**Background**
Makers of tube and sheet frames want to move MIG/MAG seams from hand stations to robots. They need an arc welding robot arm with six axes that stands among its fixtures and brings its own wire, feeder and torch. We build industrial robots. We have milling, turning, gear cutting, sheet-metal and assembly shops, and buy from foundries, forges, moulders, extruders and drive makers.

**Goals**
- Payload 6 kg, its centre up to 100 mm off the tool axis and 60 mm ahead of the tool face.
- Reach 1,402 mm from waist axis to wrist centre. The wrist centre also comes in to 450 mm at shoulder height.
- Waist swing of at least 300°. In short moves, at least 130°/s at waist, shoulder and elbow, and 300°/s at the wrist axes.
- Repeatability ±0.1 mm.
- Welding at 350 A, 60% duty, with 1.2 mm wire at up to 18 m/min.
- A torch collision stops motion and arc. A new torch neck needs no new teaching.
- After a power cut every axis holds its load and knows its position.
- The arm's cables last five years of two-shift work.

**Constraints**
- At most 200 kg with a full spool, for the customers' hoists.
- The spool holds 15 kg: 270 mm diameter, 103 mm wide, 52 mm bore.
- Existing pedestals have four M16 threads on a 300 mm square. Tools fit ISO 9409-1-40-4-M6.
- The existing cabinet supplies 200 V three-phase for motors of 2,750 W in total.
- Spatter and grinding dust; ISO 10218-1 applies.
- 1,500 a year, at a factory cost of €14,000 including feeder and torch.

**Design reasoning**

**What the shoulder can lift**

The shoulder sets the scale. I split the reach into 160 mm from waist to shoulder, a 580 mm lower arm, and a forearm 650 mm long whose axis lies 125 mm above the elbow: 160 + 580 + √(650² + 125²) = 1,402 mm.

My estimated masses are 13 kg for the lower arm, 27 kg for the elbow with drives and feeder, 7 kg for the forearm, 3 kg for the wrist and 6 kg of payload. Stretched out level, the shoulder holds (13 × 0.29 + 27 × 0.62 + 7 × 1.05 + 3 × 1.25 + 6 × 1.40) × 9.81 = about 390 N m. A 1,000 W motor of 4.77 N m through 118:1 at 80% gives 450 N m, and the 563 N m cycloidal reducer carries that. The margin is modest, and it decides where everything else goes.

The spool is the first case. On the elbow, its 15.7 kg would add 15.7 × 0.6 × 9.81 = 92 N m, and 482 N m is too much. So it hangs on the turret's left, where only the waist moves it. The feeder stays on the elbow, because a short torch cable feeds wire better.

A parallel linkage would let the elbow drive sit on the turret and take 9.4 kg off the elbow, about 53 N m at the shoulder. But with the wrist drawn in to 450 mm, the forearm lies only 15° from the lower arm. Play in the linkage's pins then counts 1/sin 15°, nearly four times. I put the drive in the elbow. It needs about 110 N m with the forearm level, and 2.86 N m × 106.7 × 0.8 gives 244 N m.

The waist lifts nothing; it only accelerates. Its 800 W motor drives a 21:78 gear pair and a hollow 32.5:1 reducer, which give 245 N m. At 150, 160 and 170°/s the three big motors turn at about 3,020, 3,150 and 3,020 rpm. The last two are rated at 2,000 rpm, so those speeds are for short moves.

**A wrist that stays short**

The payload's centre can lie √(160² + 100²) = 189 mm from the bend axis, which makes 11.1 N m for bend or roll. The bend drive is good for 15 N m and the roll drive for 27. The twist axis needs 5.9 N m and has 11.

A twist motor in line with the tool would be simplest. But at 60 mm square it doesn't fit between the wrist's pivots, which stand 57 mm apart. Ahead of them, its 78 mm of length would push the payload out by about 50 mm. That makes 13.7 N m, and more than 15 with the weight of motor and wrist. So both 100 W motors lie across the forearm and drive by toothed belts. Twist goes on through a cross shaft and mitre gears. Bending therefore turns the twist gears too, and the controller has to correct for it.

The cost aim decides the torch cable's route. It is 21 mm thick, and leading it inside would need roll and twist drives hollow enough to pass it. Outside the forearm it allows ordinary size 17 strain-wave units and one motor type for two axes. The price is a loop that needs room above the fixtures.

**Cables that bend but don't twist**

Power, signals, gas and welding current all pass the waist. I allow drag-chain cable 180° of twist a metre, so 150° each way would need 0.83 m of straight run. Between floor and turret roof there is less than 0.3 m.

So I weave the five trunks into a band 55 mm high and 13 mm thick, on edge under the base's deck. It winds like a clock spring round a drum of 50 mm radius. The tightest bend that moves is 56.5 mm, or 4.3 diameters of the thickest trunk. From the drum the trunks rise in a tube of 40 mm bore that turns with the turret. They fill 619/1,600 = 39% of it.

Past shoulder and elbow the harness runs outside in a flat cloth sleeve, 22 × 48 mm, held on edge by saddles. Its tightest bend is about 42 mm. One 70 mm² welding cable, 16 mm thick, would want 56 mm at 3.5 diameters. Two 35 mm² leads of 11 mm get 3.8 diameters. In the lower arm they are spliced to one 70 mm² cable, which passes the elbow in a loop of its own, outside the sleeve. In 70 mm² of cold copper, 350 A at 60% duty leave 350² × 0.6 × 0.0178/70 = 19 W a metre.

**Keeping the tool point**

The torch stands 137 mm beside the twist axis in a bought shock sensor, whose break contact tells the cabinet to stop motion and arc. Current passes the sensor in a copper tube held clear by two PEEK bushes. The neck is a 15 × 2.5 mm copper tube of 98 mm², so 3.6 A/mm². A glass-fibre sleeve and a stainless jacket cover it. Two M4 screws hold it and two dowels locate it, so a new neck's foot returns to its place. The tip also needs the same bend: 0.1° shifts the wire's end, 155 mm on, by 0.27 mm. That tolerance isn't in the model yet.

**Castings where the shapes are hollow**

At 1,500 a year, welded links would cost too many hours and distort round the reducer seats. Pressure dies can't form the closed rooms inside. Cored sand castings suit base, turret, lower arm, elbow and forearm. The base is grey iron, for stiffness and price, and the turret ductile iron. The links that the shoulder lifts are A356 aluminium. The roll housing and wrist body are compact enough for gravity dies. The forearm covers are alike on both sides, so 3,000 a year pay for a pressure die.

At mid-length the lower arm has two side walls of about 9 × 69 mm, 125 mm apart. Even the whole shoulder peak of 1,029 N m puts only 1,029/0.125 = 8.2 kN in each, or 13 MPa of the 60 or so that cast A356-T6 stands in fatigue. The arm's ends are still to be worked out. Sixteen M6 on a 147 mm circle hold the shoulder reducer's case: 1,029/(0.0735 × 16) = 875 N of shear each. At 0.15, friction takes that with 5.8 kN of preload, and an M6 of class 8.8 gives about 9. The reducer pilots have 0.24 mm of play, so at each end a round dowel locates the case and a diamond pin clocks it.

Flat covers, sheet brackets and plates are laser-cut, which needs no tools. Shafts and gears are turned steel. Motors, reducers, bearings, feeder, sensor and connectors are bought.

**Building it and opening it again**

The turret takes its cable tube, stop pin and waist reducer, then joins the base. Shoulder drive, lower arm and elbow follow. The forearm is built aside with its wrist, and its covers go on only after the screws behind them are tight. Before feeder, reel and torch go on, the harness is pulled. Its band is tied to the drum, coiled, and lifted into the base on a tray. A two-pin gauge fits each joint at zero, where the encoder is set.

The gear rooms have grease nipples and drains, and the wrist two plugs. The encoders' backup cells sit under a lid on the base, and are changed with the cabinet on, so that no count is lost. Whoever changes them kneels within the arm's swing, so the service instructions have the emergency stop latched first: it cuts the motors and sets the brakes, while the encoders stay supplied. The first arm must show that the count survives it. A latched stop is no lockout, though: whether the cabinet can lock off the motors alone is still to be asked of the buyer. Changing the harness means lifting the robot off its pedestal; two 8 mm dowels find its place again, if the pedestal is drilled for them.

**Against the brief**

- Payload: met by the rated torques. The shoulder's 390 of 450 N m rests on estimated masses, which the model must confirm.
- Reach: met, 1,402 mm. Inner reach: met, 399 mm with the elbow folded 80°.
- Waist swing: met, 340°.
- Speeds: met for short moves, with 150, 160 and 170°/s, then 340, 340 and 520°/s; the wrist motors then turn at up to 4,530 of 6,000 rpm.
- Repeatability: to be tested.
- Welding at 350 A, 60% duty: conductors sized, temperatures to be tested. Wire speed: met, 22 m/min.
- Collision stop and neck change: provided for; the trip and the returned tool point are to be tested.
- Power cut: position met by a battery-backed absolute encoder on every axis. Each axis has a brake, whose holding torque is to be tested.
- Cable life: to be tested. The sleeve's 3.8 diameters against 3.5 is a thin margin, and the waist band needs the same flex test. Drag-chain cable is usually rated for 5 diameters or more, so its maker must approve 3.8 and 4.3 before release, or the bends must widen.
- Mass: not shown. The budget is 174 kg, but adding up the links gives nearer 188 of the 200 kg. The castings have to be worked out from their volumes, and lightened if over, and the first arm must be weighed.
- Pedestal, tool face and spool: met. Supply: met, the six motors total 2,750 W.
- Spatter and dust: the boxes and the forearm's covers have gaskets, the lower arm's flat cover has none; to be tested.
- ISO 10218-1: there are brakes, and mechanical stops on the first three axes; conformity is to be assessed.
- Cost: not costed; the parts list must be priced first. Sand patterns, laser-cut plates, the outside torch cable and the shared wrist motor serve it.

design.py (build123d, millimetres) builds the pieces and their assembly, and ends with product, the parts list, where each made piece names the folder of its shop programs. Its other words: bodies: what moves as one, the first standing still; joins: how the copies of a body hold; joints: a tree, each at 0 in the pose drawn; couples: gears, screws, belts and cables; cables: drawn only; order: each copy with the way it comes from, and how far; show: about six seconds of the product at work; stands: false if it is held, hung or bolted down; mounted: what a wall, door or bench holds; carries: the load of its use; yearly: how many are made in a year; spec: the ratings, loads, sizes and flows of such a product; drives: what moves each axis; tools: tool points with their payload; unit: two parts of one bought reducer or screw; tolerances: datums, sizes and fits that matter, by piece. Part 1 of 6:

FILE: design.py
"""Six-axis arc welding robot: 6 kg payload, 1,402 mm reach, with wire reel, feeder and torch.

Each link has its own frame on its joint. With the lower arm upright and the forearm level all frames are parallel:
the robot faces -x, its motors stand out on the left (-y), lower arm and harness run on the right (+y).
Outlines are (u, v) or (u, v, corner radius) across an axis: X: y, z; Y: x, z; Z: x, y. Profiles are (radius, level).
"""

import functools
import math
from bisect import bisect
from collections import namedtuple
from itertools import accumulate

from build123d import *


# face: the side from which the tool comes; level: where it enters; kind: "clear", "sunk", "tap", "tap through", "ream", "ream to point" or "flat"
Holes = namedtuple("Holes", "face level places d depth kind pitch", defaults=["clear", None])
# a machined round recess with a lead-in; cored: the diameter that the casting already has there
Seat = namedtuple("Seat", "face level centre d depth cored", defaults=[0])
Facing = namedtuple("Facing", "face level outline")
Motor = namedtuple("Motor", "side corner flange pilot circle shaft out stator brake cap_d cap seal", defaults=[None])
Cycloid = namedtuple("Cycloid", "hub body rim length rim_from rim_to bore hub_screw hub_places rim_screw rim_places o_ring pinion spur", defaults=[None, None])
Gear = namedtuple("Gear", "module teeth start end")
Bearing = namedtuple("Bearing", "bore outside width")
Receptacle = namedtuple("Receptacle", "place shell square flange screw hole nut")
Screws = namedtuple("Screws", "body frame holes level d length standard", defaults=["ISO4762"])  # level: where the heads bear
WAY = {"+X": (1, 0, 0), "-X": (-1, 0, 0), "+Y": (0, 1, 0), "-Y": (0, -1, 0), "+Z": (0, 0, 1), "-Z": (0, 0, -1)}


def spot(axis, level, place=(0, 0)):
    u, v = place[:2]
    return {"X": (level, u, v), "Y": (u, level, v), "Z": (u, v, level)}[axis[-1]]


def stand(face, level, place=(0, 0), spin=0):
    """A place on a face, with z pointing out of it."""
    plane = Plane(spot(face, level, place), x_dir=(0, 1, 0) if face[1] == "X" else (1, 0, 0), z_dir=WAY[face])
    return plane.location * Rot(0, 0, spin)


def polar(radius, angle, centre=(0, 0)):
    return centre[0] + radius * math.cos(math.radians(angle)), centre[1] + radius * math.sin(math.radians(angle))


def ring(d, count, start=0, centre=(0, 0)):
    """Places on a bolt circle."""
    return [polar(d / 2, start + k * 360 / count, centre) for k in range(count)]


def grid(us, vs):
    return [(u, v) for u in us for v in vs]


def pair(entry, angle, inside, pitch):
    """Two places, one on each side of a line that runs in from entry."""
    return ring(pitch, 2, angle + 90, polar(inside, angle, entry))


def sign(face):
    return 1 if face[0] == "+" else -1


def spot_face(seat, d):
    """Cleans 2 mm off round a seat's mouth."""
    return Holes(seat[0], seat[1] + 2 * sign(seat[0]), [seat[2]], d, 2, "flat")


def sealed(seat):
    """A pilot's seat, with a recess for an O-ring round its mouth."""
    return [seat._replace(d=seat.d + 2 * O_RING_WIDTH, depth=O_RING_DEPTH), seat._replace(level=seat.level - sign(seat.face) * O_RING_DEPTH, depth=seat.depth - O_RING_DEPTH)]


def gauge_hole(face, level, place):
    """Each joint has one on either link. A gauge with two pins enters both only at the joint's zero, where the encoder is set."""
    return Holes(face, level, [place], 4, 6.5, "ream to point")


def case_dowels(unit, centre=(0, 0)):
    """Two places on a reducer's rim, each between two screws."""
    return ring(2 * math.hypot(*unit.rim_places[0]), 2, 90, centre)


def swung(places, angle):
    return [(*polar(math.hypot(u, v), math.degrees(math.atan2(v, u)) + angle), *radius) for u, v, *radius in places]


def oblong(u0, u1, v0, v1, radius=0):
    return [(u0, v0, radius), (u1, v0, radius), (u1, v1, radius), (u0, v1, radius)]


# ---------------------------------------------------------------- links and pose
SHOULDER = (-160, 430)  # x, z of J2
LOWER_ARM, ELBOW_OFFSET, FOREARM, WRIST = 580, 125, 650, 100
LEAN, FOLD, ROLL, BEND, TWIST = 3, 21, -25, 46, -3  # J2 to J6

ON_BASE = ON_TURRET = Location()
ON_ARM = Pos(SHOULDER[0], 0, SHOULDER[1]) * Rot(0, -LEAN, 0)
ON_ELBOW = ON_ARM * Pos(0, 0, LOWER_ARM) * Rot(0, -FOLD, 0)
ON_FOREARM = ON_ELBOW * Pos(0, 0, ELBOW_OFFSET) * Rot(ROLL, 0, 0)
ON_WRIST = ON_FOREARM * Pos(-FOREARM, 0, 0) * Rot(0, -BEND, 0)
ON_FLANGE = ON_WRIST * Pos(-WRIST, 0, 0) * Rot(TWIST, 0, 0)

# ---------------------------------------------------------------- shop standards
PITCH = {3: 0.5, 4: 0.7, 5: 0.8, 6: 1, 8: 1.25, 10: 1.5, 12: 1.75, 16: 2}
TAP_DRILL = {3: 2.5, 4: 3.3, 5: 4.2, 6: 5, 8: 6.8, 10: 8.5, 12: 10.2}
CLEAR = {3: 3.4, 4: 4.5, 5: 5.5, 6: 6.6, 8: 9, 10: 11, 12: 13.5}
HEAD = {3: 5.5, 4: 7, 5: 8.5, 6: 10, 8: 13, 10: 16, 12: 18, 16: 24}  # ISO 4762
HEX_KEY = {3: 2.5, 4: 3, 5: 4, 6: 5, 8: 6, 10: 8, 12: 10, 16: 14}
SUNK_HEAD, SUNK_KEY = 2.24, {3: 2, 4: 2.5}  # ISO 10642: the head in diameters, and its key
BUTTON_HEAD, BUTTON_HIGH, BUTTON_KEY = 5.7, 1.65, 2  # ISO 7380 M3
SINK = {CLEAR[3]: 6.8, CLEAR[4]: 10}  # the countersink by its hole
WASHER = {5: Bearing(5.3, 10, 1), 6: Bearing(6.4, 12, 1.6), 8: Bearing(8.4, 16, 1.6)}  # ISO 7089, 300 HV
STOCK, DRAFT, LEAD_IN, FIT = 3, 1.5, 0.5, 0.04  # machining stock, degrees, chamfer, play of a pilot
PIN_GRIP, SLIP = 0.03, 0.01  # interference of a dowel hole; play of an H7 seat
DIAMOND_LAND, DIAMOND_EASE = 0.8, 0.02  # a diamond pin's head bears on two lands, ground under its shank's size; a hole may so lie a little nearer or further
BACKLASH = 0.05  # of a module, off each wheel's teeth
CORD, O_RING_WIDTH, O_RING_DEPTH = 2, 2.7, 1.5  # O-rings are squeezed 25% and fill 78% of their grooves
GASKET, GASKET_SQUEEZED = 1, 0.8
ROOT = 1.5  # radius at the shoulders of hardened pieces
THIN, SHEET, PLATE, THICK = 1.9, 3.04, 4.76, 12.7  # stock gauges
BEND_R = {THIN: THIN, SHEET: SHEET, PLATE: 7.2}  # inside radius by gauge
COVER_Y = 172  # the plane of all three harness covers
BOX_RIM = COVER_Y - GASKET_SQUEEZED
SLEEVE_THICK, SLEEVE_WIDE = 22, 48  # the harness is laid flat in its sleeve, wide along the axes of J2 and J3
WELD_STRAND = 11  # past J1 and J2 the welding current runs in two leads of 35 mm2
SLEEVE_Y = COVER_Y - SLEEVE_WIDE / 2 - 0.5
NOTCH_HALF, NOTCH_DEPTH = 22, SLEEVE_WIDE + 3  # where the sleeve enters a box

# ---------------------------------------------------------------- bought drives
# Pilots and hole patterns are typical of each size class, not those of one supplier
SHAFT_SEAL, SMALL_SHAFT_SEAL = Bearing(19, 30, 5), Bearing(8, 16, 4)  # on the motors that face grease
J1_MOTOR = Motor(130, 165, 12, 110, 145, 19, 55, 72, 33, 94, 42, SHAFT_SEAL)  # 800 W
J2_MOTOR = Motor(130, 165, 12, 110, 145, 19, 55, 80, 33, 94, 42, SHAFT_SEAL)  # 1,000 W
J3_MOTOR = Motor(126, 162, 12, 110, 145, 19, 45, 56, 28, 94, 34, SHAFT_SEAL)  # 600 W
J4_MOTOR = Motor(40, 54, 5, 30, 46, 8, 30, 58, 30, 38, 20, SMALL_SHAFT_SEAL)  # 150 W
WRIST_MOTOR = Motor(60, 80, 8, 50, 70, 8, 18, 38, 22, 40, 18)  # 100 W flat type
MOTOR_PILOT, MOTOR_SHOULDER, MOTOR_KEY = 3, 16, 12
J1_UNIT = Cycloid(140, 182, 222, 68, 38, 54, 64, 10, ring(108, 9), 10, ring(204, 8, 22.5), 84)  # RV-50C class
J2_UNIT = Cycloid(112, 136, 159, 65, 38, 56, 34, 10, ring(82, 9, 10), 6, ring(147, 16, 11.25), 102, Gear(1.25, 18, 58, 65), Gear(1.25, 36, 59.5, 65))  # DA25 class
J3_UNIT = Cycloid(94, 112, 133, 62, 37, 54, 32, 8, ring(68, 9, 10), 5, ring(123, 16, 11.25), 84, Gear(1, 15, 55, 62), Gear(1, 40, 56.5, 62))  # RV-25N class
J1_RATIO, J4_RATIO, J5_RATIO, J6_RATIO = 32.5, 31, 80, 50  # of the reducers alone
J2_PINS, J3_PINS, CRANKS, CRANK_D, CRANK_FROM, ECCENTRIC_D, ECCENTRIC_TO = 59, 40, 3, 15, 28, 19, 46  # with the spur gears 118:1 and 106.7:1
B6812, B6810, B6809, B6806 = Bearing(60, 78, 10), Bearing(50, 65, 7), Bearing(45, 58, 7), Bearing(30, 42, 7)
B6004, B6801, B6200, B698, B686 = Bearing(20, 42, 12), Bearing(12, 21, 5), Bearing(10, 30, 9), Bearing(8, 19, 6), Bearing(6, 13, 5)

# ---------------------------------------------------------------- base
BASE_R, BASE_SHOULDER, BASE_NECK_R, BASE_TOP, BASE_PARTING = 156, 137, 146, 147, 10
FOOT_TOP, FOOT = 28, [(120, -52), (238, -27, 26), (238, 27, 26), (120, 52)]
REAR_X, REAR_HALF = 272, 96
WELL_TOP, WELL = 170, oblong(204, REAR_X - 1, -76, 76, 8)  # the battery well
J1_FACE, DECK_TOP, DECK_UNDER = 82, 86, 62
# The stop meets the cast rib at 171 degrees each way, clear of the range; the rib widens toward the wall
J1_STOP_R, STOP_RIB, STOP_RIB_TOP = 125, [(115, -7, 4), (144, -11.5, 4), (144, 11.5, 4), (115, 7, 4)], 110
# In a runaway the stop pin bends by 12 degrees and takes 155 J at 18 kN, within the reducer's 2,450 N m; it is then renewed
STOP_D, STOP_LENGTH, STOP_SLEEVE = 20, 94, Bearing(17, 22, 18)
STOP_PIN = [(STOP_SLEEVE.bore / 2 - 1, 0), (STOP_SLEEVE.bore / 2, 1), (STOP_SLEEVE.bore / 2, STOP_SLEEVE.width), (STOP_D / 2, STOP_SLEEVE.width),
            (STOP_D / 2, STOP_LENGTH - 2), (STOP_D / 2 - LEAD_IN, STOP_LENGTH)]
STOP_PULLER = Holes("-Z", 0, [(0, 0)], 8, 10, "tap")
# The cable tube turns with the turret, in which its collar is pressed. Below its mouth only a tongue is left, which carries the cable drum
J1_TUBE_SEAL, J1_TUBE_BORE, J1_COLLAR_D, J1_COLLAR, J1_COLLAR_GRIP = Bearing(50, 58, 4), 40, 62, 7, 0.06
J1_TUBE_FOOT, J1_TUBE_MOUTH, J1_COLLAR_Z, J1_TUBE_TOP = 6, 69, 204, 220
TONGUE_R, TONGUE_THICK, TONGUE_HALF, TONGUE_RUN_OUT = 24, 3.5, 13, 10.2
J1_TUBE_R, J1_COLLAR_R, J1_COLLAR_TOP = (J1_TUBE_SEAL.bore - FIT) / 2, (J1_COLLAR_D + J1_COLLAR_GRIP) / 2, J1_COLLAR_Z + J1_COLLAR
J1_TUBE_SHANK = [(TONGUE_R, J1_TUBE_FOOT), (TONGUE_R, J1_TUBE_MOUTH + 1), (J1_TUBE_R, J1_TUBE_MOUTH + 4), (J1_TUBE_R, J1_COLLAR_Z), (J1_COLLAR_R, J1_COLLAR_Z)]
J1_TUBE_HEAD = [(J1_COLLAR_R, J1_COLLAR_TOP - 1), (J1_COLLAR_R - 0.3, J1_COLLAR_TOP), (J1_TUBE_R, J1_COLLAR_TOP), (J1_TUBE_R, J1_TUBE_TOP - 2), (J1_TUBE_R - 1, J1_TUBE_TOP)]
J1_TUBE_INSIDE = [(J1_TUBE_BORE / 2 + 2, J1_TUBE_TOP), (J1_TUBE_BORE / 2, J1_TUBE_TOP - 6), (J1_TUBE_BORE / 2, J1_TUBE_FOOT)]
TONGUE_HOLES = Holes("-X", -TONGUE_R, grid((0,), (14, 34)), CLEAR[4], 4, "sunk")
FLOOR_HOLES = Holes("+Z", FOOT_TOP, grid((-150, 150), (-150, 150)), 18, FOOT_TOP)
FLOOR_SPOTS = Holes("+Z", FOOT_TOP + 2, FLOOR_HOLES.places, 34, 2, "flat")
FLOOR_DOWELS = Holes("-Z", 0, ring(360, 2, 45), 8, 10, "ream")  # put a replacement robot in the same place
BASE_GAUGE = gauge_hole("-X", -153.5, (0, 126))
BASE_SOLE = Facing("-Z", 0, oblong(-185, 185, -185, 185))
BASE_DECK = Facing("-Z", DECK_UNDER, oblong(-72, 72, -72, 72, 25))
BASE_REAR = Facing("+X", REAR_X - GASKET_SQUEEZED, oblong(-100, 100, 0, 140))
BASE_WELL = Facing("+Z", WELL_TOP - GASKET_SQUEEZED, oblong(200, 276, -80, 80))
REAR_WINDOW, WELL_WINDOW = oblong(-80, 80, 20, 124, 8), oblong(215, 260, -64, 64, 5)
REAR_UNDER, REAR_FLOOR = 6, 16
BASE_PILOT = Seat("+Z", DECK_TOP, (0, 0), J1_UNIT.hub, DECK_TOP - J1_FACE)
# Nothing stands out under the deck, where the cable band passes: seal, screw heads and grease elbow are sunk in it
DECK_RECESS = Holes("-Z", DECK_UNDER, [(0, 0)], 62, 11, "flat")
RECESS_TOP = DECK_UNDER + DECK_RECESS.depth
BASE_BORE = Holes("-Z", RECESS_TOP, [(0, 0)], J1_TUBE_SEAL.bore + 1, J1_FACE - RECESS_TOP, "flat")
BASE_SEAL_SEAT = Seat("-Z", RECESS_TOP, (0, 0), J1_TUBE_SEAL.outside, J1_TUBE_SEAL.width)
J1_HUB_SINKS = Holes("-Z", DECK_UNDER, J1_UNIT.hub_places, 18, 10, "flat")
J1_HUB_HOLES = Holes("-Z", DECK_UNDER + J1_HUB_SINKS.depth, J1_UNIT.hub_places, CLEAR[10], J1_FACE - DECK_UNDER - J1_HUB_SINKS.depth)
# J1's old grease is pushed down through the reducer into the sump, and leaves by a hose to the connector plate
J1_SUMP = Holes("+Z", J1_FACE, [(0, 0)], 80, 3, "flat")
GREASE_ANGLE = -20  # between two of the reducer's screws
GREASE_CHANNEL = swung(oblong(18, 90, -6, 6, 5.5), GREASE_ANGLE)
J1_OUTLET_TAP = Holes("-Z", RECESS_TOP, [polar(36, GREASE_ANGLE)], 6, J1_FACE - J1_SUMP.depth - RECESS_TOP, "tap through")
GREASE_ELBOW = (14, 0, 4)  # where the hose leaves it
DRAIN_HOLES = Holes("+Z", DECK_TOP, ring(250, 6, 30), CLEAR[6], 16)
PLATE_TAPS = Holes("+X", BASE_REAR.level, grid((-86, 86), (28, 71, 114)), 5, 11, "tap")
LID_TAPS = Holes("+Z", BASE_WELL.level, grid((214, 261), (-69, 69)), 4, 10, "tap")
CONNECTOR_PLATE = oblong(-93, 93, 12, 132, 5)
# The two connectors differ in shell, insert and gender, so that neither plug enters the other's receptacle
POWER_INLET = Receptacle((46, 46), 47.6, 44.45, 57.2, 4, 4.4, 55)  # MIL-DTL-5015 size 32
SIGNAL_INLET = Receptacle((46, 101), 41.3, 39.7, 50.8, 3, 3.7, 48)  # MIL-DTL-5015 size 28
RECEPTACLES, RECEPTACLE_FLANGE, RECEPTACLE_BACK = (POWER_INLET, SIGNAL_INLET), 4, 22
POWER_TAPS, SIGNAL_TAPS = [Holes("+Z", PLATE, ring(inlet.square * math.sqrt(2), 4, 45, inlet.place), inlet.screw, PLATE, "tap through") for inlet in RECEPTACLES]
WELD_INLET, GAS_INLET, EARTH_STUD, GREASE_OUTLET = (-30, 55), (-30, 101), (-64, 40), (-64, 74)
CONNECTOR_TAPS = [POWER_TAPS, SIGNAL_TAPS, Holes("+Z", PLATE, [EARTH_STUD], 6, PLATE, "tap through")]
EARTH_LUG, ARM_EARTH_LUG, EARTH_WASHER = Bearing(6.4, 12, 2), Bearing(4.3, 8, 1), Bearing(6.4, 11, 0.7)
# The casting's own earth point: a boss under the battery well, faced and left bare
EARTH_SPOT = Holes("+Z", REAR_FLOOR + 6, [(234, -48)], 22, STOCK, "flat")
BASE_EARTH_TAP = Holes("+Z", EARTH_SPOT.level - STOCK, EARTH_SPOT.places, 6, EARTH_SPOT.level - STOCK - REAR_UNDER, "tap through")
# J1 bends the harness and doesn't twist it. Under the deck the trunks are woven into a band that stands on edge on a tray,
# and winds like a clock spring between a tab of that tray and a drum on the cable tube. All are of drag-chain grade
TRUNKS = {"Power": 13, "Signal": 12, "Weld 1": WELD_STRAND, "Weld 2": WELD_STRAND, "Gas": 8}  # diameters, from the tray upward
BAND_Z, BAND_THICK, BAND_HIGH = 4.5, max(TRUNKS.values()), sum(TRUNKS.values())
TRUNK_Z = {name: BAND_Z + top - TRUNKS[name] / 2 for name, top in zip(TRUNKS, accumulate(TRUNKS.values()))}
TIE_WIDE, TIE_THICK, TIE_HEAD, TIE_SLOT, TIE_NOTCH = 4.8, 1.3, 6, 6, 2  # two ties, each in a notch, hold either end of the band
# The drum is open and lies off the axis, so that the trunks curve from it into the tube on three diameters
DRUM_R, DRUM_START, DRUM_SWEEP, DRUM_TIES, DRUM_ANGLE = 50, -10, 220, (-60, -20), -120
DRUM_AT = (DRUM_R - TONGUE_R + TONGUE_THICK, 0)
DRUM_HOLLOW = 0.06  # of its inside, over a tie's width
DRUM_TAPS = Holes("-X", TONGUE_THICK - TONGUE_R, TONGUE_HOLES.places, 4, 4, "tap through")
TRAY_D, TRAY_EAR, TAB_Y, TAB_ROOT, TAB_STEM, TAB_HALF, TAB_TIE = 284, 27, 139, 133, 15, 27, 20
TAB_PAD = (64, 1, 50)  # rubber that stands past the tab's ends and keeps the band off their edges
TAB_FACE = TAB_Y - THIN - TAB_PAD[1]
BAND_Y, BAND_LAPS, BAND_STEPS = TAB_FACE - BAND_THICK / 2, 3, [k / 20 for k in range(1, 20)]  # the band ends in its third lap
TRAY_SEATS = Holes("-Z", 0, ring(304, 4, 45), TRAY_EAR + 1, 2, "flat")  # the tray's ears lie just within the sole
TRAY_TAPS = Holes("-Z", TRAY_SEATS.depth, TRAY_SEATS.places, 3, 8, "tap")
TRAY_RELIEFS = [Seat("-Z", TRAY_TAPS.level, place, TRAY_TAPS.d, 1) for place in TRAY_TAPS.places]  # so that the sunk heads bear on the tray alone
TRAY_Z = TRAY_SEATS.depth - THIN
TRAY_HOLES = Holes("-Z", TRAY_Z, TRAY_SEATS.places, CLEAR[3], THIN, "sunk")
TAB_LOW, TAB_TOP = BAND_Z + TIE_NOTCH, BAND_Z + BAND_HIGH
TAB_SIDE = [(TAB_STEM, TAB_LOW, 1), (TAB_HALF, TAB_LOW, 2), (TAB_HALF, TAB_TOP, 2), (TAB_TIE + TIE_SLOT / 2, TAB_TOP, 1),
            (TAB_TIE + TIE_SLOT / 2, TAB_TOP - TIE_NOTCH, 0.5), (TAB_TIE - TIE_SLOT / 2, TAB_TOP - TIE_NOTCH, 0.5), (TAB_TIE - TIE_SLOT / 2, TAB_TOP, 1)]
BATTERY_LID = oblong(205, REAR_X - 2, -75, 75, 7)
BOARD_AT, BOARD_SIZE, BOARD_THICK, BOARD_HOLES, STANDOFF = (237, 26), (38, 68), 1.6, grid((-15, 15), (-30, 30)), 8
STANDOFFS = Holes("-Z", WELL_TOP + THIN - STANDOFF, [(BOARD_AT[0] + u, BOARD_AT[1] + v) for u, v in BOARD_HOLES], 3, STANDOFF)
STANDOFF_HOLES = Holes("+Z", THIN, STANDOFFS.places, 4.2, THIN)
BATTERY_AT, BATTERY_SIZE = (237, -36), (34, 52, 18)
BATTERY_TAPS = Holes("+Z", 0, [(0, -18), (0, 18)], 3, 8, "tap")
BATTERY_SCREWS = Holes("+Z", WELL_TOP, [(BATTERY_AT[0] + u, BATTERY_AT[1] + v) for u, v in BATTERY_TAPS.places], 3, 8)

# ---------------------------------------------------------------- turret
TURRET_UNDER, TURRET_R, SHOULDER_R = 150, 162, 96
J1_RIM = J1_FACE + J1_UNIT.rim_to
J1_PINION, J1_WHEEL, J1_PINION_LENGTH = Gear(2, 21, 0, 20), Gear(2, 78, 0, 16), 40
J1_PINION_HUB = [(18, J1_PINION.end), (16, J1_PINION.end, ROOT), (16, J1_PINION_LENGTH - 1), (15, J1_PINION_LENGTH)]
J1_MOTOR_AT = (0, -J1_WHEEL.module * (J1_PINION.teeth + J1_WHEEL.teeth) / 2)
J1_MOTOR_Z, J1_WHEEL_Z, J1_PINION_Z, J1_ROOF, J1_BEARING_Z = 222, 168, 166, 191, 193
J1_SPIGOT, J1_INPUT_BORE, J1_HUB, J1_HUB_TOP = 62, 52, 65, J1_BEARING_Z - J1_WHEEL_Z
J1_WHEEL_TOP, J1_SPIGOT_DEPTH, J1_INPUT_FLANGE = J1_HUB_TOP + B6812.width - 1, 4, 102
J1_WHEEL_HOLES = Holes("+Z", J1_WHEEL.end, ring(90, 6), CLEAR[5], J1_WHEEL.end)  # the screws pass the bearing on the wheel
J1_WHEEL_TAPS = Holes("+Z", J1_WHEEL_Z - J1_FACE, J1_WHEEL_HOLES.places, 5, 12)
KEY_W, KEYWAY_TO = 6, 12.3  # DIN 6885 on a 19 shaft
J2_MOTOR_Y, J2_FACE, RECESS, STAND_Y = -10, 18, 14, -178
J2_RIM = J2_FACE + J2_UNIT.rim_to
TURRET_DISC = [(0, J1_RIM - STOCK), (112, J1_RIM - STOCK), (113, TURRET_UNDER), (TURRET_R, TURRET_UNDER), (TURRET_R, 172, 7), (104, 180, 10), (94, 200, 10), (0, 204)]
# z; x from, to; y from, to; fullness; parting
COLUMN = [(160, -158, -70, -86, 70, 2.7, 0), (215, -158, -72, -84, 69, 2.7, 0), (270, -162, -73, -80, 68, 2.7, 0), (312, -188, -74, -72, 68, 3, 0),
          (358, -226, -76, -58, 68, 3.6, 0), (400, -243, -77, -40, 67, 4, 0), (445, -246, -78, -10, 66, 4, 0)]
COLUMN_ROOM = [(196, -147, -83, -72, 58, 2.7, 0), (270, -152, -84, -70, 58, 2.7, 0), (305, -170, -85, -63, 58, 3, 0), (332, -190, -86, -55, 58, 3, 0)]
# -y; x from, to; z from, to; fullness
GEAR_BULGE = [(0, -140, 74, 153, 218, 5), (90, -136, 73, 155, 216, 5), (135, -118, 72, 156, 215, 5), (165, -88, 71, 157, 214, 6), (-STAND_Y + STOCK, -66, 66, 158, 213, 6)]
TURRET_BOX, TURRET_BOX_LEFT = [(77, 168, 6), (77, 284, 10), (-69, 304, 10), (-122, 274, 10), (-122, 216, 10), (-70, 168, 6)], -28
TURRET_BOX_ROOM = [(65, 200, 8), (65, 274, 8), (-67, 292, 8), (-110, 267, 8), (-110, 221, 8), (-87, 200, 8)]
DISC_POCKET, GEAR_POCKET = oblong(120, 151, TURRET_UNDER - 10, 163, 4), [(-24, -116, 6), (-24, -146, 6), (-60, -138, 6), (-104, -108, 6), (-84, -83, 6), (-58, -104)]
PINION_WELL, PINION_WELL_FLOOR, PINION_WELL_WALL = 54, 156, 8  # the wall keeps the grease from the two open pockets
STOP_BOSS, STOP_BOSS_RIB = (-122, 249), (-127, 227)  # meets the lower arm's front bumper
MOTOR_NICHE = oblong(SHOULDER[0] - 100, SHOULDER[0] + 100, SHOULDER[1] - 69, 560)
TURRET_ENTRY, TURRET_ENTRY_ANGLE = (-95, 289), -60  # where and which way the sleeve enters the box
TURRET_SOLE = Facing("-Z", J1_RIM, oblong(-115, 115, -115, 115))
J1_MOTOR_PAD = Facing("+Z", J1_MOTOR_Z, [(-71, -182, 10), (84, -182, 10), (84, -32, 10), (-71, -32, 28)])
J2_MOTOR_PAD = Facing("-Y", J2_MOTOR_Y, oblong(SHOULDER[0] - 100, SHOULDER[0] + 100, SHOULDER[1] - 67, 536, 11))
STAND_PAD = Facing("-Y", STAND_Y, oblong(-80, 80, 152, 218))
TURRET_RIM = Facing("+Y", BOX_RIM, oblong(-126, 80, 164, 308))
J1_PILOT = sealed(Seat("-Z", J1_RIM, (0, 0), J1_UNIT.body, 16, 174))
# The reducer holds the wheel along its axis, so the bearing slides into a seat that leaves it 1 of end room
J1_SEATS = [Seat("-Z", J1_ROOF, (0, 0), B6812.outside + FIT, J1_COLLAR_Z - J1_ROOF, 54), Seat("-Z", J1_COLLAR_Z, (0, 0), J1_COLLAR_D, J1_COLLAR, 54)]
J1_MOTOR_SEATS = sealed(Seat("+Z", J1_MOTOR_Z, J1_MOTOR_AT, J1_MOTOR.pilot, 4, PINION_WELL))
J2_MOTOR_SEATS = sealed(Seat("-Y", J2_MOTOR_Y, SHOULDER, J2_MOTOR.pilot, RECESS, 40))
J2_PILOT = Seat("+Y", J2_FACE + 4, SHOULDER, J2_UNIT.hub, 4, 40)
GROMMET_D, GROMMET_RIM = 32, 38
# The grommets are slit to each hole, and each hole grips its lead: (diameter, place)
MOTOR_LEADS, ROOF_LEADS = [(10, (-5, 0)), (7, (6, 0))], [(8, (-5.5, 0)), (8, (5.5, 0))]
SPINE_LEADS = [(9, (-4, -6)), (7, (6, -3)), (5.5, (3, 7)), (5.5, (-6, 4))]
TURRET_OUTLETS = [Seat("-Y", -86, (-116, 240), GROMMET_D, 20, 26), Seat("+X", 79, (24, 240), GROMMET_D, 15)]  # for the J2 and J1 motors' leads
TURRET_OUTLET_SPOTS = [spot_face(seat, d) for seat, d in zip(TURRET_OUTLETS, (46, 40))]
J1_RIM_TAPS = Holes("-Z", J1_RIM, J1_UNIT.rim_places, 10, 17, "tap")
STOP_SOCKET = Seat("-Z", TURRET_UNDER, (-J1_STOP_R, 0), STOP_D - PIN_GRIP, 36)
INDEX_R, INDEX_HALF = 149, 28  # the dark plate that marks the turret's front
INDEX_TAPS = Holes("-Z", TURRET_UNDER, grid((-154.5,), (-15, 15)), 4, 9, "tap")
INDEX_HOLES = Holes("+Z", PLATE, INDEX_TAPS.places, CLEAR[4], PLATE)
TURRET_GAUGES = [gauge_hole("-X", -TURRET_R, (0, 158)), gauge_hole("-X", SHOULDER[0] - 93.5, (J2_RIM - 12, SHOULDER[1]))]
J1_MOTOR_TAPS = Holes("+Z", J1_MOTOR_Z, ring(J1_MOTOR.circle, 4, 45, J1_MOTOR_AT), 8, 15, "tap")
J2_MOTOR_TAPS = Holes("-Y", J2_MOTOR_Y, ring(J2_MOTOR.circle, 4, 45, SHOULDER), 8, 15, "tap")
J2_HUB_HOLES = Holes("-Y", J2_MOTOR_Y + RECESS, [(SHOULDER[0] + u, SHOULDER[1] - v) for u, v in J2_UNIT.hub_places], CLEAR[10], J2_FACE - J2_MOTOR_Y - RECESS)
STAND_TAPS = Holes("-Y", STAND_Y, grid((-36, 36), (170, 201)), 8, 18, "tap")
TURRET_COVER_TAPS = Holes("+Y", BOX_RIM, [(71, 275), (71, 195), (-30, 293), (-116, 258), (-116, 228), (-50, 186)], 5, 10, "tap")
J1_GREASE_TAP = Holes("-Y", STAND_Y, [(0, 180), (0, 202)], 8, 54, "tap through")  # into the pinion's well: inlet, and vent for the first filling
J2_DRAIN_TAP = Holes("+Z", SHOULDER[1] + SHOULDER_R, [(SHOULDER[0], J2_MOTOR_Y + 9)], 8, 42, "tap through")  # the old grease leaves here
BREATHER_AT = (0, 266)
# Taps for the user's cable brackets on the box's roof and back, each closed by a screw
BOX_TAPS = [*[Holes("+Z", z, [(x, y)], 5, 13, "tap through") for x, y, z in ((60, 158, 285.5), (22, 158, 291), (41, 138, 288.5), (0, 81, 295))],
            Holes("+X", 76.5, grid((153,), (211, 264)), 5, 12, "tap through")]
BOX_SPOTS = [Holes(taps.face, taps.level + 2, taps.places, 10, 2, "flat") for taps in BOX_TAPS]

# ---------------------------------------------------------------- lower arm
J3_MOTOR_Y, J3_FACE = -30, -4
J3_RIM = J3_FACE + J3_UNIT.rim_to
ELBOW = (0, LOWER_ARM)
ARM_FOOT_R, ARM_HEAD_R, ARM_FLANGE = 87, 75, 16
# z; y from, to; -x from, to; fullness; parting
ARM = [(-64, 87, 100, -20, 20, 3, 0), (-35, 86, 113, -44, 44, 3.5, 0), (10, 86, 126, -62, 56, 4, 0), (70, 80, 152, -86, 66, 5, 0), (130, 88, 181, -93, 58, 6, 0),
       (200, 100, 184, -94, 45, 6, 0), (300, 103, 184, -94, 40, 6, 0), (400, 95, 184, -94, 37, 6, 0), (462, 74, 182, -92, 42, 6, 0),
       (520, 55, 136, -76, 54, 5, 0), (580, 61, 102, -54, 50, 4, 0), (612, 62, 88, -36, 36, 3.5, 0), (632, 63, 76, -16, 16, 3, 0)]
ARM_ROOM = [(95, 94, 146, -72, 44, 4, 0), (135, 99, 158, -82, 46, 5, 0), (200, 109, 160, -84, 35, 5, 0), (300, 112, 160, -85, 31, 5, 0),
            (400, 105, 160, -85, 28, 5, 0), (455, 88, 158, -81, 31, 5, 0), (495, 76, 138, -68, 34, 4, 0)]
CHANNEL_X, CHANNEL_HALF, CHANNEL_FLOOR = 29, 34, 120
ARM_RIBS = (240, 355)
ARM_BOSSES = [((50, 425), 80, 52), ((34, 180), 91, 34)]  # x, z; face and diameter of the bosses for the transport brackets
BUMPER_D, BUMPER_LENGTH = 26, 25
BUMPERS = [("-X", -60, (125, 151)), ("+X", 98, (132, 178)), ("-X", -49, (104, 475)), ("+X", 80, (92, 516))]  # face, level, y and z
J2_RIM_HOLES = Holes("+Y", J2_RIM + ARM_FLANGE, J2_UNIT.rim_places, CLEAR[6], ARM_FLANGE)
J3_RIM_HOLES = Holes("+Y", J3_RIM + ARM_FLANGE, [(u, LOWER_ARM + v) for u, v in J3_UNIT.rim_places], CLEAR[5], ARM_FLANGE)
ARM_SINKS = [Holes("+Y", holes.level + deep, holes.places, d, deep, "flat") for holes, d, deep in ((J2_RIM_HOLES, 13, 68), (J3_RIM_HOLES, 11, 76))]
ARM_FACES = [Holes("-Y", level - 8, [centre], 2 * r + 2, 8, "flat") for level, centre, r in ((J2_RIM, (0, 0), ARM_FOOT_R), (J3_RIM, ELBOW, ARM_HEAD_R))]
# The pilots are too wide for the boring head, so they only lead the cases in; a round dowel locates each case and a diamond pin clocks it
PILOT_EASE, CASE_DOWEL_D, CASE_DOWEL_LENGTH, CASE_DOWEL_OUT, CASE_DOWEL_POSITION = 0.2, 5, 16, 6, 0.08
ARM_PILOTS = [Seat("-Y", J2_RIM, (0, 0), J2_UNIT.body + PILOT_EASE, 11), Seat("-Y", J3_RIM, ELBOW, J3_UNIT.body + PILOT_EASE, 10)]
ARM_DOWELS = [Holes("-Y", pilot.level, case_dowels(unit, pilot.centre), CASE_DOWEL_D - PIN_GRIP, CASE_DOWEL_LENGTH - CASE_DOWEL_OUT, "ream")
              for pilot, unit in zip(ARM_PILOTS, (J2_UNIT, J3_UNIT))]
ARM_RING_SEATS = [Holes("-Y", pilot.level + pilot.depth, [pilot.centre], bore + 2 * CORD, 1, "flat") for pilot, bore in zip(ARM_PILOTS, (128, 102))]  # the cases' ends press these O-rings
ARM_RIM = Facing("+Y", COVER_Y, oblong(-60, 96, 90, 492))
ARM_POCKETS = [(oblong(-34, 34, -16, 54, 14), 106), (oblong(-32, 32, LOWER_ARM - 44, LOWER_ARM + 10, 12), 86)]  # behind the reducers
ARM_COVER = [(-26, 142, 5), (10, 142), (58, 128), (58, 120, 3), (84, 120, 5), (84, 468, 5), (58, 468, 3), (58, 456), (-26, 456, 5)]
ARM_COVER_TAPS = Holes("+Y", COVER_Y, [(-16, 152), (-16, 299), (-16, 446), (75, 130), (75, 299), (75, 458)], 5, 8, "tap")
ARM_CLAMPS = [(CHANNEL_X, 172), (CHANNEL_X, 422)]
ARM_EARTH_TAP = Holes("+Y", CHANNEL_FLOOR, [(CHANNEL_X, ARM_RIBS[0])], 4, 8.5, "tap")
ARM_BOSS_HOLES = [Holes("-Y", level, [place], TAP_DRILL[6], 30) for place, level, _ in ARM_BOSSES]
ARM_BOSS_TAPS = [holes._replace(d=6, depth=12, kind="tap") for holes in ARM_BOSS_HOLES]
BUMPER_TAPS = [Holes(face, level, [place], 10, 16, "tap") for face, level, place in BUMPERS]
# A post is cast on each nipple's place, up to the rim's plane. The arm lies on rim and posts, screwed down through the grease ways,
# while its seats are cut; then the posts are milled down to these pads
POST_D, POST_TOP = 24, COVER_Y + STOCK
ARM_GREASE_SPOTS = [Holes("+Y", POST_TOP, [place], POST_D + 6, POST_TOP - pad, "flat") for place, pad in (((20, -31), 107), ((0, LOWER_ARM + 26), 86))]
ARM_GREASE_MOUTHS = [Holes("-Y", seat.level + seat.depth, s.places, 14, 6, "flat") for s, seat in zip(ARM_GREASE_SPOTS, ARM_RING_SEATS)]
RAIL_SPOT = Holes("+Y", 148, [(-14, 52)], 12, 8, "flat")
RAIL_TAP = Holes("+Y", RAIL_SPOT.level - RAIL_SPOT.depth, RAIL_SPOT.places, 6, 12, "tap")  # for the user's cable bracket, closed by a screw
ARM_GREASE_TAPS = [Holes("+Y", s.level - s.depth, s.places, 8, s.level - s.depth - pilot.level - pilot.depth, "tap through") for s, pilot in zip(ARM_GREASE_SPOTS, ARM_PILOTS)]
ARM_GAUGES = [gauge_hole("-X", -ARM_FOOT_R, (J2_RIM + 8, 0)), gauge_hole("+X", ARM_HEAD_R, (J3_RIM + 8, LOWER_ARM))]
CLAMP_PITCH, CLAMP_HALF, CLAMP_HIGH, CLAMP_SQUEEZE = 52, 31, 50, 4
CLAMP_TAPS = Holes("+Y", 0, grid((-CLAMP_PITCH / 2, CLAMP_PITCH / 2), (THICK / 2,)), 5, 11, "tap")
ARM_CLAMP_HOLES = Holes("+Y", COVER_Y, [place for clamp in ARM_CLAMPS for place in ring(CLAMP_PITCH, 2, 0, clamp)], 5, 0)
TURRET_CLAMP, ELBOW_CLAMP, SLEEVE_END = 35, 24, 8  # how far inside the boxes, and how far the sleeve goes on beyond
TURRET_CLAMP_HOLES = Holes("+Y", COVER_Y, pair(TURRET_ENTRY, TURRET_ENTRY_ANGLE, TURRET_CLAMP, CLAMP_PITCH), 5, 0)

# ---------------------------------------------------------------- elbow
ELBOW_R = 86
ROLL_AXIS = (0, ELBOW_OFFSET)
CASE_FRONT, CASE_WALL, CASE_BACK = -180, -80, -68
J4_PINION, J4_WHEEL = Gear(1, 26, 0, 12), Gear(1, 64, 14, 24)
J4_PINION_LENGTH, J4_SOCKET, J4_WHEEL_LENGTH, J4_NECK_D, J4_BORE = 22, 121, 135, 34, 24
J4_PINION_HUB = [(11.6, J4_PINION.end), (10, J4_PINION.end, ROOT), (10, J4_PINION_LENGTH - LEAD_IN), (10 - LEAD_IN, J4_PINION_LENGTH)]
J4_WHEEL_X = CASE_WALL + B6806.width
J4_WHEEL_OUTSIDE = [(14.5, 0), (15, 0.5), (15, B6806.width), (16.5, B6806.width), (16.5, 106), (22, 116), (22, J4_WHEEL_LENGTH - 0.5), (21.5, J4_WHEEL_LENGTH)]
J4_PINION_SET = Holes("+X", 10, [(0, 17)], 4, 7, "tap through")
J4_WHEEL_SETS = [Holes(face, 22, [(0, 128)], 4, 6, "tap through") for face in ("+X", "+Y")]  # on two flats
J4_MOTOR_AT = (-J4_WHEEL.module * (J4_PINION.teeth + J4_WHEEL.teeth) / 2, ELBOW_OFFSET)
# x; z from, to; -y from, to; fullness; parting
GEAR_CASE = [(CASE_FRONT - 5, 56, 194, -69, 69, 4.2, 0), (-165, 54, 198, -71, 71, 4.2, 0), (-145, 52, 205, -73, 73, 4, 0), (-100, 51, 206, -74, 74, 4, 0),
             (-80, 51, 202, -74, 74, 4, 0), (CASE_BACK + 5, 54, 190, -72, 72, 4, 0)]
GEAR_ROOM = [(-215, 67, 183, -58, 58, 2, 0), (-170, 67, 183, -58, 58, 2, 0), (-140, 61, 186, -60, 64, 2.8, 0), (CASE_WALL, 61, 186, -60, 65, 3.2, 0)]
ELBOW_WEB = [(-136, 70), (-68, -48), (70, 20), (70, 50), (16, 82), (-70, 100)]
GUSSET, GUSSET_SLOPE = [(-128, 66), (-76, 20), (-52, 54), (-12, 76), (4, 84), (-70, 102), (-128, 102)], [(-130, -10), (-130, -58), (-76, -52), (6, -30), (6, -10)]  # from gear case to drum
BOX_RIB, BOX_RIB_END = oblong(-160, -134, 50, 66, 6), 120  # under the junction box
SPINE, SPINE_LEFT, SPINE_RIGHT = [(-75, 28), (80, 28), (80, 174, 6), (-75, 174)], -20, 46
ELBOW_BOX = [(-174, 180, 8), (-174, 60, 8), (-97, 60, 12), (33, 131, 8), (33, 180, 8)]
ELBOW_BOX_ROOM = [(-162, 170, 8), (-162, 72, 8), (-100, 72, 8), (21, 138, 8), (21, 170, 8)]
ELBOW_ENTRY, ELBOW_ENTRY_ANGLE = (-50, 86), 119
ELBOW_CLAMP_HOLES = Holes("+Y", COVER_Y, pair(ELBOW_ENTRY, ELBOW_ENTRY_ANGLE, ELBOW_CLAMP, CLAMP_PITCH), 5, 0)
FEET = [(-108, 203), (58, 171)]  # x, z of the pads for the feeder's shelf
FOOT_SCREWS_Y = (-6, 30)
J3_MOTOR_PAD = Holes("-Y", J3_MOTOR_Y - 24, [(0, 0)], 2 * ELBOW_R + 1, 24, "flat")
J4_MOTOR_PAD = oblong(CASE_BACK, CASE_BACK + 24, ELBOW_OFFSET - 32, ELBOW_OFFSET + 32, 10)
CASE_FACE = Facing("-X", CASE_FRONT, oblong(-72, 72, 52, 198))
ELBOW_RIM = Facing("+Y", BOX_RIM, oblong(-178, 37, 56, 184))
FOOT_PADS = [Facing("+Z", FEET[0][1], oblong(-165, -70, -60, 60)), Facing("+Z", FEET[1][1], oblong(37, 92, -34, 60, 10))]
FOOT_TAPS = [Holes("+Z", z, [(x, y) for y in FOOT_SCREWS_Y], 6, 9, "tap") for x, z in FEET]
J3_MOTOR_SEATS = sealed(Seat("-Y", J3_MOTOR_Y, (0, 0), J3_MOTOR.pilot, RECESS, 40))
J3_PILOT = Seat("+Y", J3_FACE + 4, (0, 0), J3_UNIT.hub, 4, 40)
J3_MOTOR_TAPS = Holes("-Y", J3_MOTOR_Y, ring(J3_MOTOR.circle, 4, 45), 8, 15, "tap")
J3_HUB_HOLES = Holes("-Y", J3_MOTOR_Y + RECESS, [(u, -v) for u, v in J3_UNIT.hub_places], CLEAR[8], J3_FACE - J3_MOTOR_Y - RECESS)
CASE_PILOT = Seat("-X", CASE_FRONT, ROLL_AXIS, 122, 26, 116)
J4_BEARING_SEAT = Seat("-X", CASE_WALL, ROLL_AXIS, B6806.outside + SLIP, B6806.width, 30)
J4_TUBE_SEAL = Bearing(22, 35, 5)
J4_TUBE_SEAL_SEAT = Seat("-X", J4_WHEEL_X, ROLL_AXIS, J4_TUBE_SEAL.outside, J4_TUBE_SEAL.width + 0.5, J4_BEARING_SEAT.cored)
J4_MOTOR_BORE = Holes("+X", CASE_BACK, [J4_MOTOR_AT], J4_MOTOR.pilot, CASE_BACK - CASE_WALL)
J4_MOTOR_TAPS = Holes("+X", CASE_BACK, ring(J4_MOTOR.circle, 2, 45, J4_MOTOR_AT), 4, 8.5, "tap")
ROLL_TAPS = Holes("-X", CASE_FRONT, ring(148, 4, 45, ROLL_AXIS), 6, 14, "tap")
ELBOW_COVER_TAPS = Holes("+Y", BOX_RIM, [(-168, 168), (-168, 72), (27, 170), (22, 132)], 5, 10, "tap")

ELBOW_OUTLETS = [Seat("-Y", SPINE_LEFT + 1, (52, 134), GROMMET_D, 7), Seat("+Z", 180, (-135, 112), GROMMET_D, 11)]
ELBOW_OUTLET_SPOTS = [spot_face(seat, 40) for seat in ELBOW_OUTLETS]
J3_DRAIN_TAP = Holes("+X", ELBOW_R, [(J3_MOTOR_Y + 9, 0)], 8, 32, "tap through")
J4_GREASE_SPOT = Holes("-Y", -75, [(-125, 100), (-125, 156)], 14, 4, "flat")  # inlet and outlet
J4_GREASE_TAP = Holes("-Y", -71, J4_GREASE_SPOT.places, 8, 12, "tap through")
ELBOW_GAUGE = gauge_hole("+X", 81.5, (J3_RIM - 12, 0))

# ---------------------------------------------------------------- roll housing and J4 reducer; levels run forward from the gear case
ON_ROLL = ON_ELBOW * stand("-X", CASE_FRONT, ROLL_AXIS)
ROLL_LENGTH, ROLL_R, ROLL_LUG, ROLL_SHOULDER, SEAL_RING = 86, 67, 34, 42, PLATE
J4_BODY, J4_RIM, J4_RIM_THICK = 92, 110, 12
J4_CUP, J4_CUP_WALL, J4_OUTPUT, J4_OUTPUT_FACE = 61.2, 1.1, 86, 51  # a hat-type unit of size 25: its flexspline stands, its circular spline turns
J4_HUB, J4_HUB_RIM, J4_HUB_ROOM = 66, 90, 55
J4_HUB_FROM, J4_HUB_FLANGE, J4_HUB_FLOOR, J4_HUB_TO, J4_NOSE = 49, 57, 69, 77, 53
J4_HUB_R = (J4_HUB - FIT) / 2
J4_HUB_OUTSIDE = [(J4_HUB_RIM / 2, J4_HUB_FROM), (J4_HUB_RIM / 2, J4_HUB_FLANGE), (J4_HUB_R, J4_HUB_FLANGE, 1), (J4_HUB_R, J4_HUB_TO - LEAD_IN), (J4_HUB_R - LEAD_IN, J4_HUB_TO)]
J4_HUB_SEATS = [Seat("-Z", J4_HUB_FROM, (0, 0), J4_OUTPUT, J4_OUTPUT_FACE - J4_HUB_FROM),
                Seat("-Z", J4_OUTPUT_FACE, (0, 0), B6809.outside + FIT, J4_NOSE + B6809.width + 0.2 - J4_OUTPUT_FACE)]  # leaves the input shaft 0.2 of end play
J4_OUTPUT_TAPS = Holes("+Z", J4_OUTPUT_FACE, ring(76, 12, 15), 4, 7.5)
J4_OUTPUT_HOLES = Holes("+Z", J4_HUB_FLANGE, J4_OUTPUT_TAPS.places, CLEAR[4], J4_HUB_FLANGE - J4_OUTPUT_FACE)
J4_HUB_HOLES = Holes("+Z", J4_HUB_TO, ring(44, 8, 22.5), CLEAR[6], J4_HUB_TO - J4_HUB_FLOOR)
J4_SEAL = Bearing(85, 100, 8)
ROLL_END, ROLL_SPIGOT_R = -16, (CASE_PILOT.d - 3 * FIT) / 2  # the spigot centres the forearm before its tube meets the seal
ROLL_SPIGOT = [(ROLL_SPIGOT_R - LEAD_IN, ROLL_END), (ROLL_SPIGOT_R, ROLL_END + LEAD_IN), (ROLL_SPIGOT_R, 0)]
ROLL_BORE = [(56.5, ROLL_END), (56, ROLL_END + LEAD_IN), (56, ROLL_SHOULDER - 10), (J4_RIM / 2, ROLL_SHOULDER - 8), (J4_RIM / 2, ROLL_SHOULDER),
             (J4_BODY / 2 + LEAD_IN, ROLL_SHOULDER), (J4_BODY / 2, ROLL_SHOULDER + LEAD_IN)]
ROLL_PARTING, J4_SEAL_LEVEL = -2, ROLL_LENGTH - J4_SEAL.width
ROLL_LUG_HOLES = Holes("+Z", ROLL_LUG, ring(148, 4, 45), CLEAR[6], ROLL_LUG)
ROLL_LUG_OUTLINE = [(60, -13), (83, -8, 9), (83, 8, 9), (60, 13)]
ROLL_LUG_SPOTS = Holes("+Z", ROLL_LUG + 1, ROLL_LUG_HOLES.places, 12, 1, "flat")
J4_RIM_TAPS = Holes("-Z", ROLL_SHOULDER, ring(102, 12, 15), 4, 10, "tap")
SEAL_RING_TAPS = Holes("+Z", ROLL_LENGTH, ring(116, 8, 22.5), 4, 9, "tap")
ROLL_GAUGE = gauge_hole("-Y", -66.5, (0, 76))
J4_TUBE_D, J4_TUBE_SEAT, J4_TUBE_NOSE, J4_TUBE_BORE, J4_TUBE_LENGTH, J4_TUBE_END = 22, 21, 20, 18, 224, -286
J4_TUBE_OUTSIDE = [(10, 0), (J4_TUBE_SEAT / 2 + 0.03, 1.5), (J4_TUBE_SEAT / 2 + 0.03, 29), (J4_TUBE_D / 2, 29.5),
                   (J4_TUBE_D / 2, J4_TUBE_LENGTH - 4), (J4_TUBE_NOSE / 2, J4_TUBE_LENGTH)]  # the taper opens the seal's lip
J4_TUBE_INSIDE = [(J4_TUBE_BORE / 2 + 0.6, 0), (J4_TUBE_BORE / 2, 1), (J4_TUBE_BORE / 2, J4_TUBE_LENGTH - 1), (J4_TUBE_BORE / 2 + 0.3, J4_TUBE_LENGTH)]

# ---------------------------------------------------------------- forearm
FOREARM_ROOT, FOREARM_NECK, FOREARM_HALF, FOREARM_SIDE = -254, -276, 47, 57
CHEEK_IN, CHEEK_OUT, FORK_ROOT = 42, 48, -522
WRIST_AXIS = (-FOREARM, 0)
# x; z from, to; -y from, to; fullness; parting
FOREARM_ROWS = [(FOREARM_ROOT + STOCK, -46, 46, -46, 46, 2, 0), (-278, -46, 46, -47, 47, 2, 0), (-300, -47, 47, -58, 58, 2.8, 0), (-325, -47, 47, -72, 72, 5, 0),
                (-360, -47, 47, -76, 76, 8, 0), (-705, -47, 47, -76, 76, 8, 0)]
FOREARM_ROOM = [(-284, -24, 24, -24, 24, 2, 0), (-305, -37, 37, -38, 38, 2.6, 0), (-335, -40, 40, -42, 42, 8, 0), (FORK_ROOT + 7, -40, 40, -42, 42, 8, 0)]
BELT_POCKET = [(-342, -37, 8), (-342, 37, 8), (-FOREARM - 37, 37, 36.9), (-FOREARM - 37, -37, 36.9)]
COVER_DEPTH, COVER_WALL, COVER_SEAT = 12, 2.5, 8
GASKET_WINDOW = [(-344, -34, 10), (-344, 34, 10), (-FOREARM - 35, 34, 33), (-FOREARM - 35, -34, 33)]
COVER = [(-314, -35, 10), (-314, 35, 10), (-365, 45, 80), (-FOREARM - 47.5, 45, 44.9), (-FOREARM - 47.5, -45, 44.9), (-365, -45, 80)]
COVER_SCREWS = [(-FOREARM - 41.5, 0), *grid((-575, -428), (-39, 39)), *grid((-321,), (-28, 28))]
SIDES = {"-Y": -1, "+Y": 1}
MOTOR_X = {"-Y": -400, "+Y": -475}  # J5 on the left, J6 on the right
MOTOR_PLATE, PLATE_SLOTS = (94, 62), grid((-40, 40), (-24, 24))
WRIST_MOTOR_HOLES = Holes("+Z", SHEET, ring(WRIST_MOTOR.circle, 4, 45), CLEAR[4], SHEET)
SIDE_FACES = [Facing(face, way * FOREARM_SIDE, oblong(-700, -290, -50, 50)) for face, way in SIDES.items()]
PLATE_PADS = [Facing(face, way * CHEEK_OUT, oblong(MOTOR_X[face] - 51, MOTOR_X[face] + 51, -32.5, 32.5, 7)) for face, way in SIDES.items()]
MOTOR_PLATE_TAPS = [Holes(face, way * CHEEK_OUT, [(MOTOR_X[face] + u, v) for u, v in PLATE_SLOTS], 4, 8, "tap") for face, way in SIDES.items()]
COVER_TAPS = [Holes(face, way * FOREARM_SIDE, COVER_SCREWS, 4, 8.5, "tap") for face, way in SIDES.items()]
FOREARM_PILOT = Seat("+X", FOREARM_ROOT, (0, 0), J4_HUB, FOREARM_ROOT - CASE_FRONT + J4_HUB_TO)
J4_HUB_TAPS = Holes("+X", CASE_FRONT - J4_HUB_TO, J4_HUB_HOLES.places, 6, 14, "tap")
J4_TUBE_HOLE = Holes("+X", J4_HUB_TAPS.level, [(0, 0)], J4_TUBE_SEAT, 29, "ream")
CHEEK_DRAINS = Holes("-Z", 1 - FOREARM_HALF, grid((15 - FOREARM,), (-52, 52)), 5, 10, "tap through")  # a plug under each belt's room
FOREARM_GAUGES = [gauge_hole("+Z", 46.5, (-284, 0)), gauge_hole("+Z", 46.5, (-FOREARM, 47))]

# ---------------------------------------------------------------- wrist
WRIST_HALF, WRIST_R, NOSE_X, NOSE_R = 40, 43, -66, 40
WAVE_HUB, WAVE_BODY, J5_RIM_D, J5_FACE, J6_FACE, WRIST_WALL = 44, 60, 73, -24, -86, 5  # strain-wave units of size 17
TRUNNION_D, TRUNNION_RIM, TRUNNION_END, CHEEK_FLANGE = 36, 54, 33, 4
TRUNNION_TOP, TRUNNION_BORE, TRUNNION_R = CHEEK_OUT + CHEEK_FLANGE, 16, (TRUNNION_D - FIT) / 2
TRUNNION_SEAT = B698.outside + SLIP  # the bearings are tight on the cross shaft, so their outer rings slide, each up to a shoulder
TRUNNION_OUTSIDE = [(TRUNNION_R - 0.5, TRUNNION_END), (TRUNNION_R, TRUNNION_END + 0.5), (TRUNNION_R, WRIST_HALF), (24.5, WRIST_HALF), (25, WRIST_HALF + 0.5),
                    (25, CHEEK_IN + B6810.width), (TRUNNION_RIM / 2, CHEEK_IN + B6810.width), (TRUNNION_RIM / 2, TRUNNION_TOP)]
CHEEK_SEAT = Seat("-Y", -FOREARM_SIDE, WRIST_AXIS, 75, FOREARM_SIDE - CHEEK_OUT)
CHEEK_BORES = [Seat("-Y", -CHEEK_OUT, WRIST_AXIS, WAVE_BODY, 7), Seat("+Y", CHEEK_OUT + 2, WRIST_AXIS, B6810.outside + FIT, 9)]
J5_RIM_PLACES, TRUNNION_PLACES, J6_RIM_PLACES = ring(67, 8, 22.5), ring(43, 6), ring(70, 6, 30)
CHEEK_TAPS = Holes("-Y", -CHEEK_OUT, [(u - FOREARM, v) for u, v in J5_RIM_PLACES], 3, CHEEK_OUT - CHEEK_IN, "tap through")
TRUNNION_TAPS = Holes("+Y", WRIST_HALF, TRUNNION_PLACES, 3, 9, "tap")
TRUNNION_HOLES = Holes("+Z", TRUNNION_TOP, TRUNNION_PLACES, CLEAR[3], TRUNNION_TOP - WRIST_HALF)
WRIST_FACES = [*[Facing(face, way * WRIST_HALF, oblong(-44, 44, -44, 44, 43)) for face, way in SIDES.items()], Facing("-X", NOSE_X, oblong(-42, 42, -42, 42))]
WRIST_LEFT = [Seat("-Y", -WRIST_HALF, (0, 0), 64, 14), Seat("-Y", J5_FACE - 2, (0, 0), WAVE_HUB, 2)]
WRIST_RIGHT = Seat("+Y", WRIST_HALF, (0, 0), TRUNNION_D, WRIST_HALF - J5_FACE - WRIST_WALL, 28)
WRIST_FRONT = [Seat("-X", NOSE_X, (0, 0), WAVE_BODY, 9), Seat("-X", NOSE_X + 9, (0, 0), B6200.outside + SLIP, 28), Seat("-X", -29, (0, 0), 27.5, 17)]
J5_HUB_HOLES = Holes("-Y", J5_FACE, ring(28, 6), CLEAR[4], WRIST_WALL)
J6_RIM_TAPS = Holes("-X", NOSE_X, J6_RIM_PLACES, 4, 8, "tap")
J6_RIM_THICK = 14
# the two units, with levels from their output faces
J5_RIM_HOLES = Holes("+Z", CHEEK_OUT + CHEEK_FLANGE + J5_FACE, J5_RIM_PLACES, CLEAR[3], CHEEK_FLANGE)
J6_RIM_HOLES = Holes("+Z", NOSE_X - J6_FACE, J6_RIM_PLACES, CLEAR[4], J6_RIM_THICK)
J5_HUB_TAPS, J6_HUB_TAPS = Holes("-Z", 0, J5_HUB_HOLES.places, 4, 8, "tap"), Holes("-Z", 0, ring(18, 8), 3, 8, "tap")
J5_SHAFT, J6_SHAFT = [(12, 30), (8, 42)], [(12, 48), (B6200.bore - 2 * SLIP, 57), (8, 75)]  # diameter, up to level
SHAFT_D, SMALL_KEY, KEY_LENGTH, KEY_TOP, SMALL_KEYWAY_TO = 8, 2, 8, 4.8, 5  # the fast shafts of J4 to J6 have DIN 6885 keys, each under a set screw
MITRE, MITRE_BACK, MITRE_SCREW = Gear(1.25, 20, 0, 5), 29, 22  # levels from the apex
PULLEY_Y, PULLEY_TEETH, PULLEY_R, PULLEY_WIDTH, PULLEY_RIM = 54, 20, 15.35, 12, 1.5  # HTD 5M
GROOVE_W, GROOVE_R, TOOTH_ROUND, BELT_W, BELT_T = 3.2, 14.8, 0.5, 9, 1.7
PULLEY = [(17.5, 0), (17.5, PULLEY_RIM), (PULLEY_R, PULLEY_RIM), (PULLEY_R, PULLEY_WIDTH)]
PULLEY_SET = Holes("+X", 14.5, [(0, PULLEY_WIDTH / 2)], 3, 11.5, "tap through")
CROSS_SHAFT = [(3.5, 11), (4, 11.5), (4, MITRE_BACK), (5.5, MITRE_BACK), (5.5, TRUNNION_END), (4, TRUNNION_END), (4, 65.5), (3.5, 66)]
CROSS_SHAFT_KEYS, KEYSEAT_W = [MITRE_SCREW, PULLEY_Y + PULLEY_WIDTH / 2], SMALL_KEY - PIN_GRIP  # the seats are P9
WAVE_BACK, WAVE_BOSS, WAVE_ROLLER, WAVE_NOSE, WAVE_SEAL = 28, 25, 8, 10, Bearing(WAVE_HUB, 52, 4)
# A wave washer takes up the stack's scatter. At 3.3 free and 2 fitted it holds the bearing on the wrist's shoulder with 67 N, against the mitre gears' 22 N
WAVE_WASHER, WASHER_STRIP, WASHER_WAVES, WASHER_PRESS = Bearing(25, 29.8, 2), 0.4, 3, 0.2
# The spacer backs it from the J6 reducer's case; its waist and holes let the grease in
SPACER_D, SPACER_WAIST, SPACER_LAND = 29.9, 27.6, 4
SPACER_LENGTH = -J6_FACE - WAVE_BACK - MITRE_BACK - B6200.width - WAVE_WASHER.width
SPACER_HOLES = Holes("+X", SPACER_WAIST / 2, [(0, SPACER_LENGTH / 2)], 4, SPACER_WAIST)
WRIST_GREASE_WAYS = [Holes("+Z", 37.5, [(-45, 0)], TAP_DRILL[6], 24), Holes("-Z", -WRIST_R, [(0, 0)], TAP_DRILL[6], 26)]  # inlet ahead of the bearing, outlet behind the gears
WRIST_GREASE_TAPS = [way._replace(d=6, depth=9, kind="tap") for way in WRIST_GREASE_WAYS]
WRIST_GAUGES = [gauge_hole("+Z", 42, (0, 31)), gauge_hole("+Y", NOSE_R, (-60, 0))]
# ISO 9409-1-40-4-M6; levels run forward from the tool face
TOOL_D, TOOL_RECESS, TOOL_WEB = 50, 25, -9
TOOL_BACK = -WRIST - J6_FACE - 2
TOOL_FLANGE = [(27.5, TOOL_BACK), (28, TOOL_BACK + 0.5), (28, -6), (TOOL_D / 2, -6), (TOOL_D / 2, -0.5), (TOOL_D / 2 - 0.5, 0)]
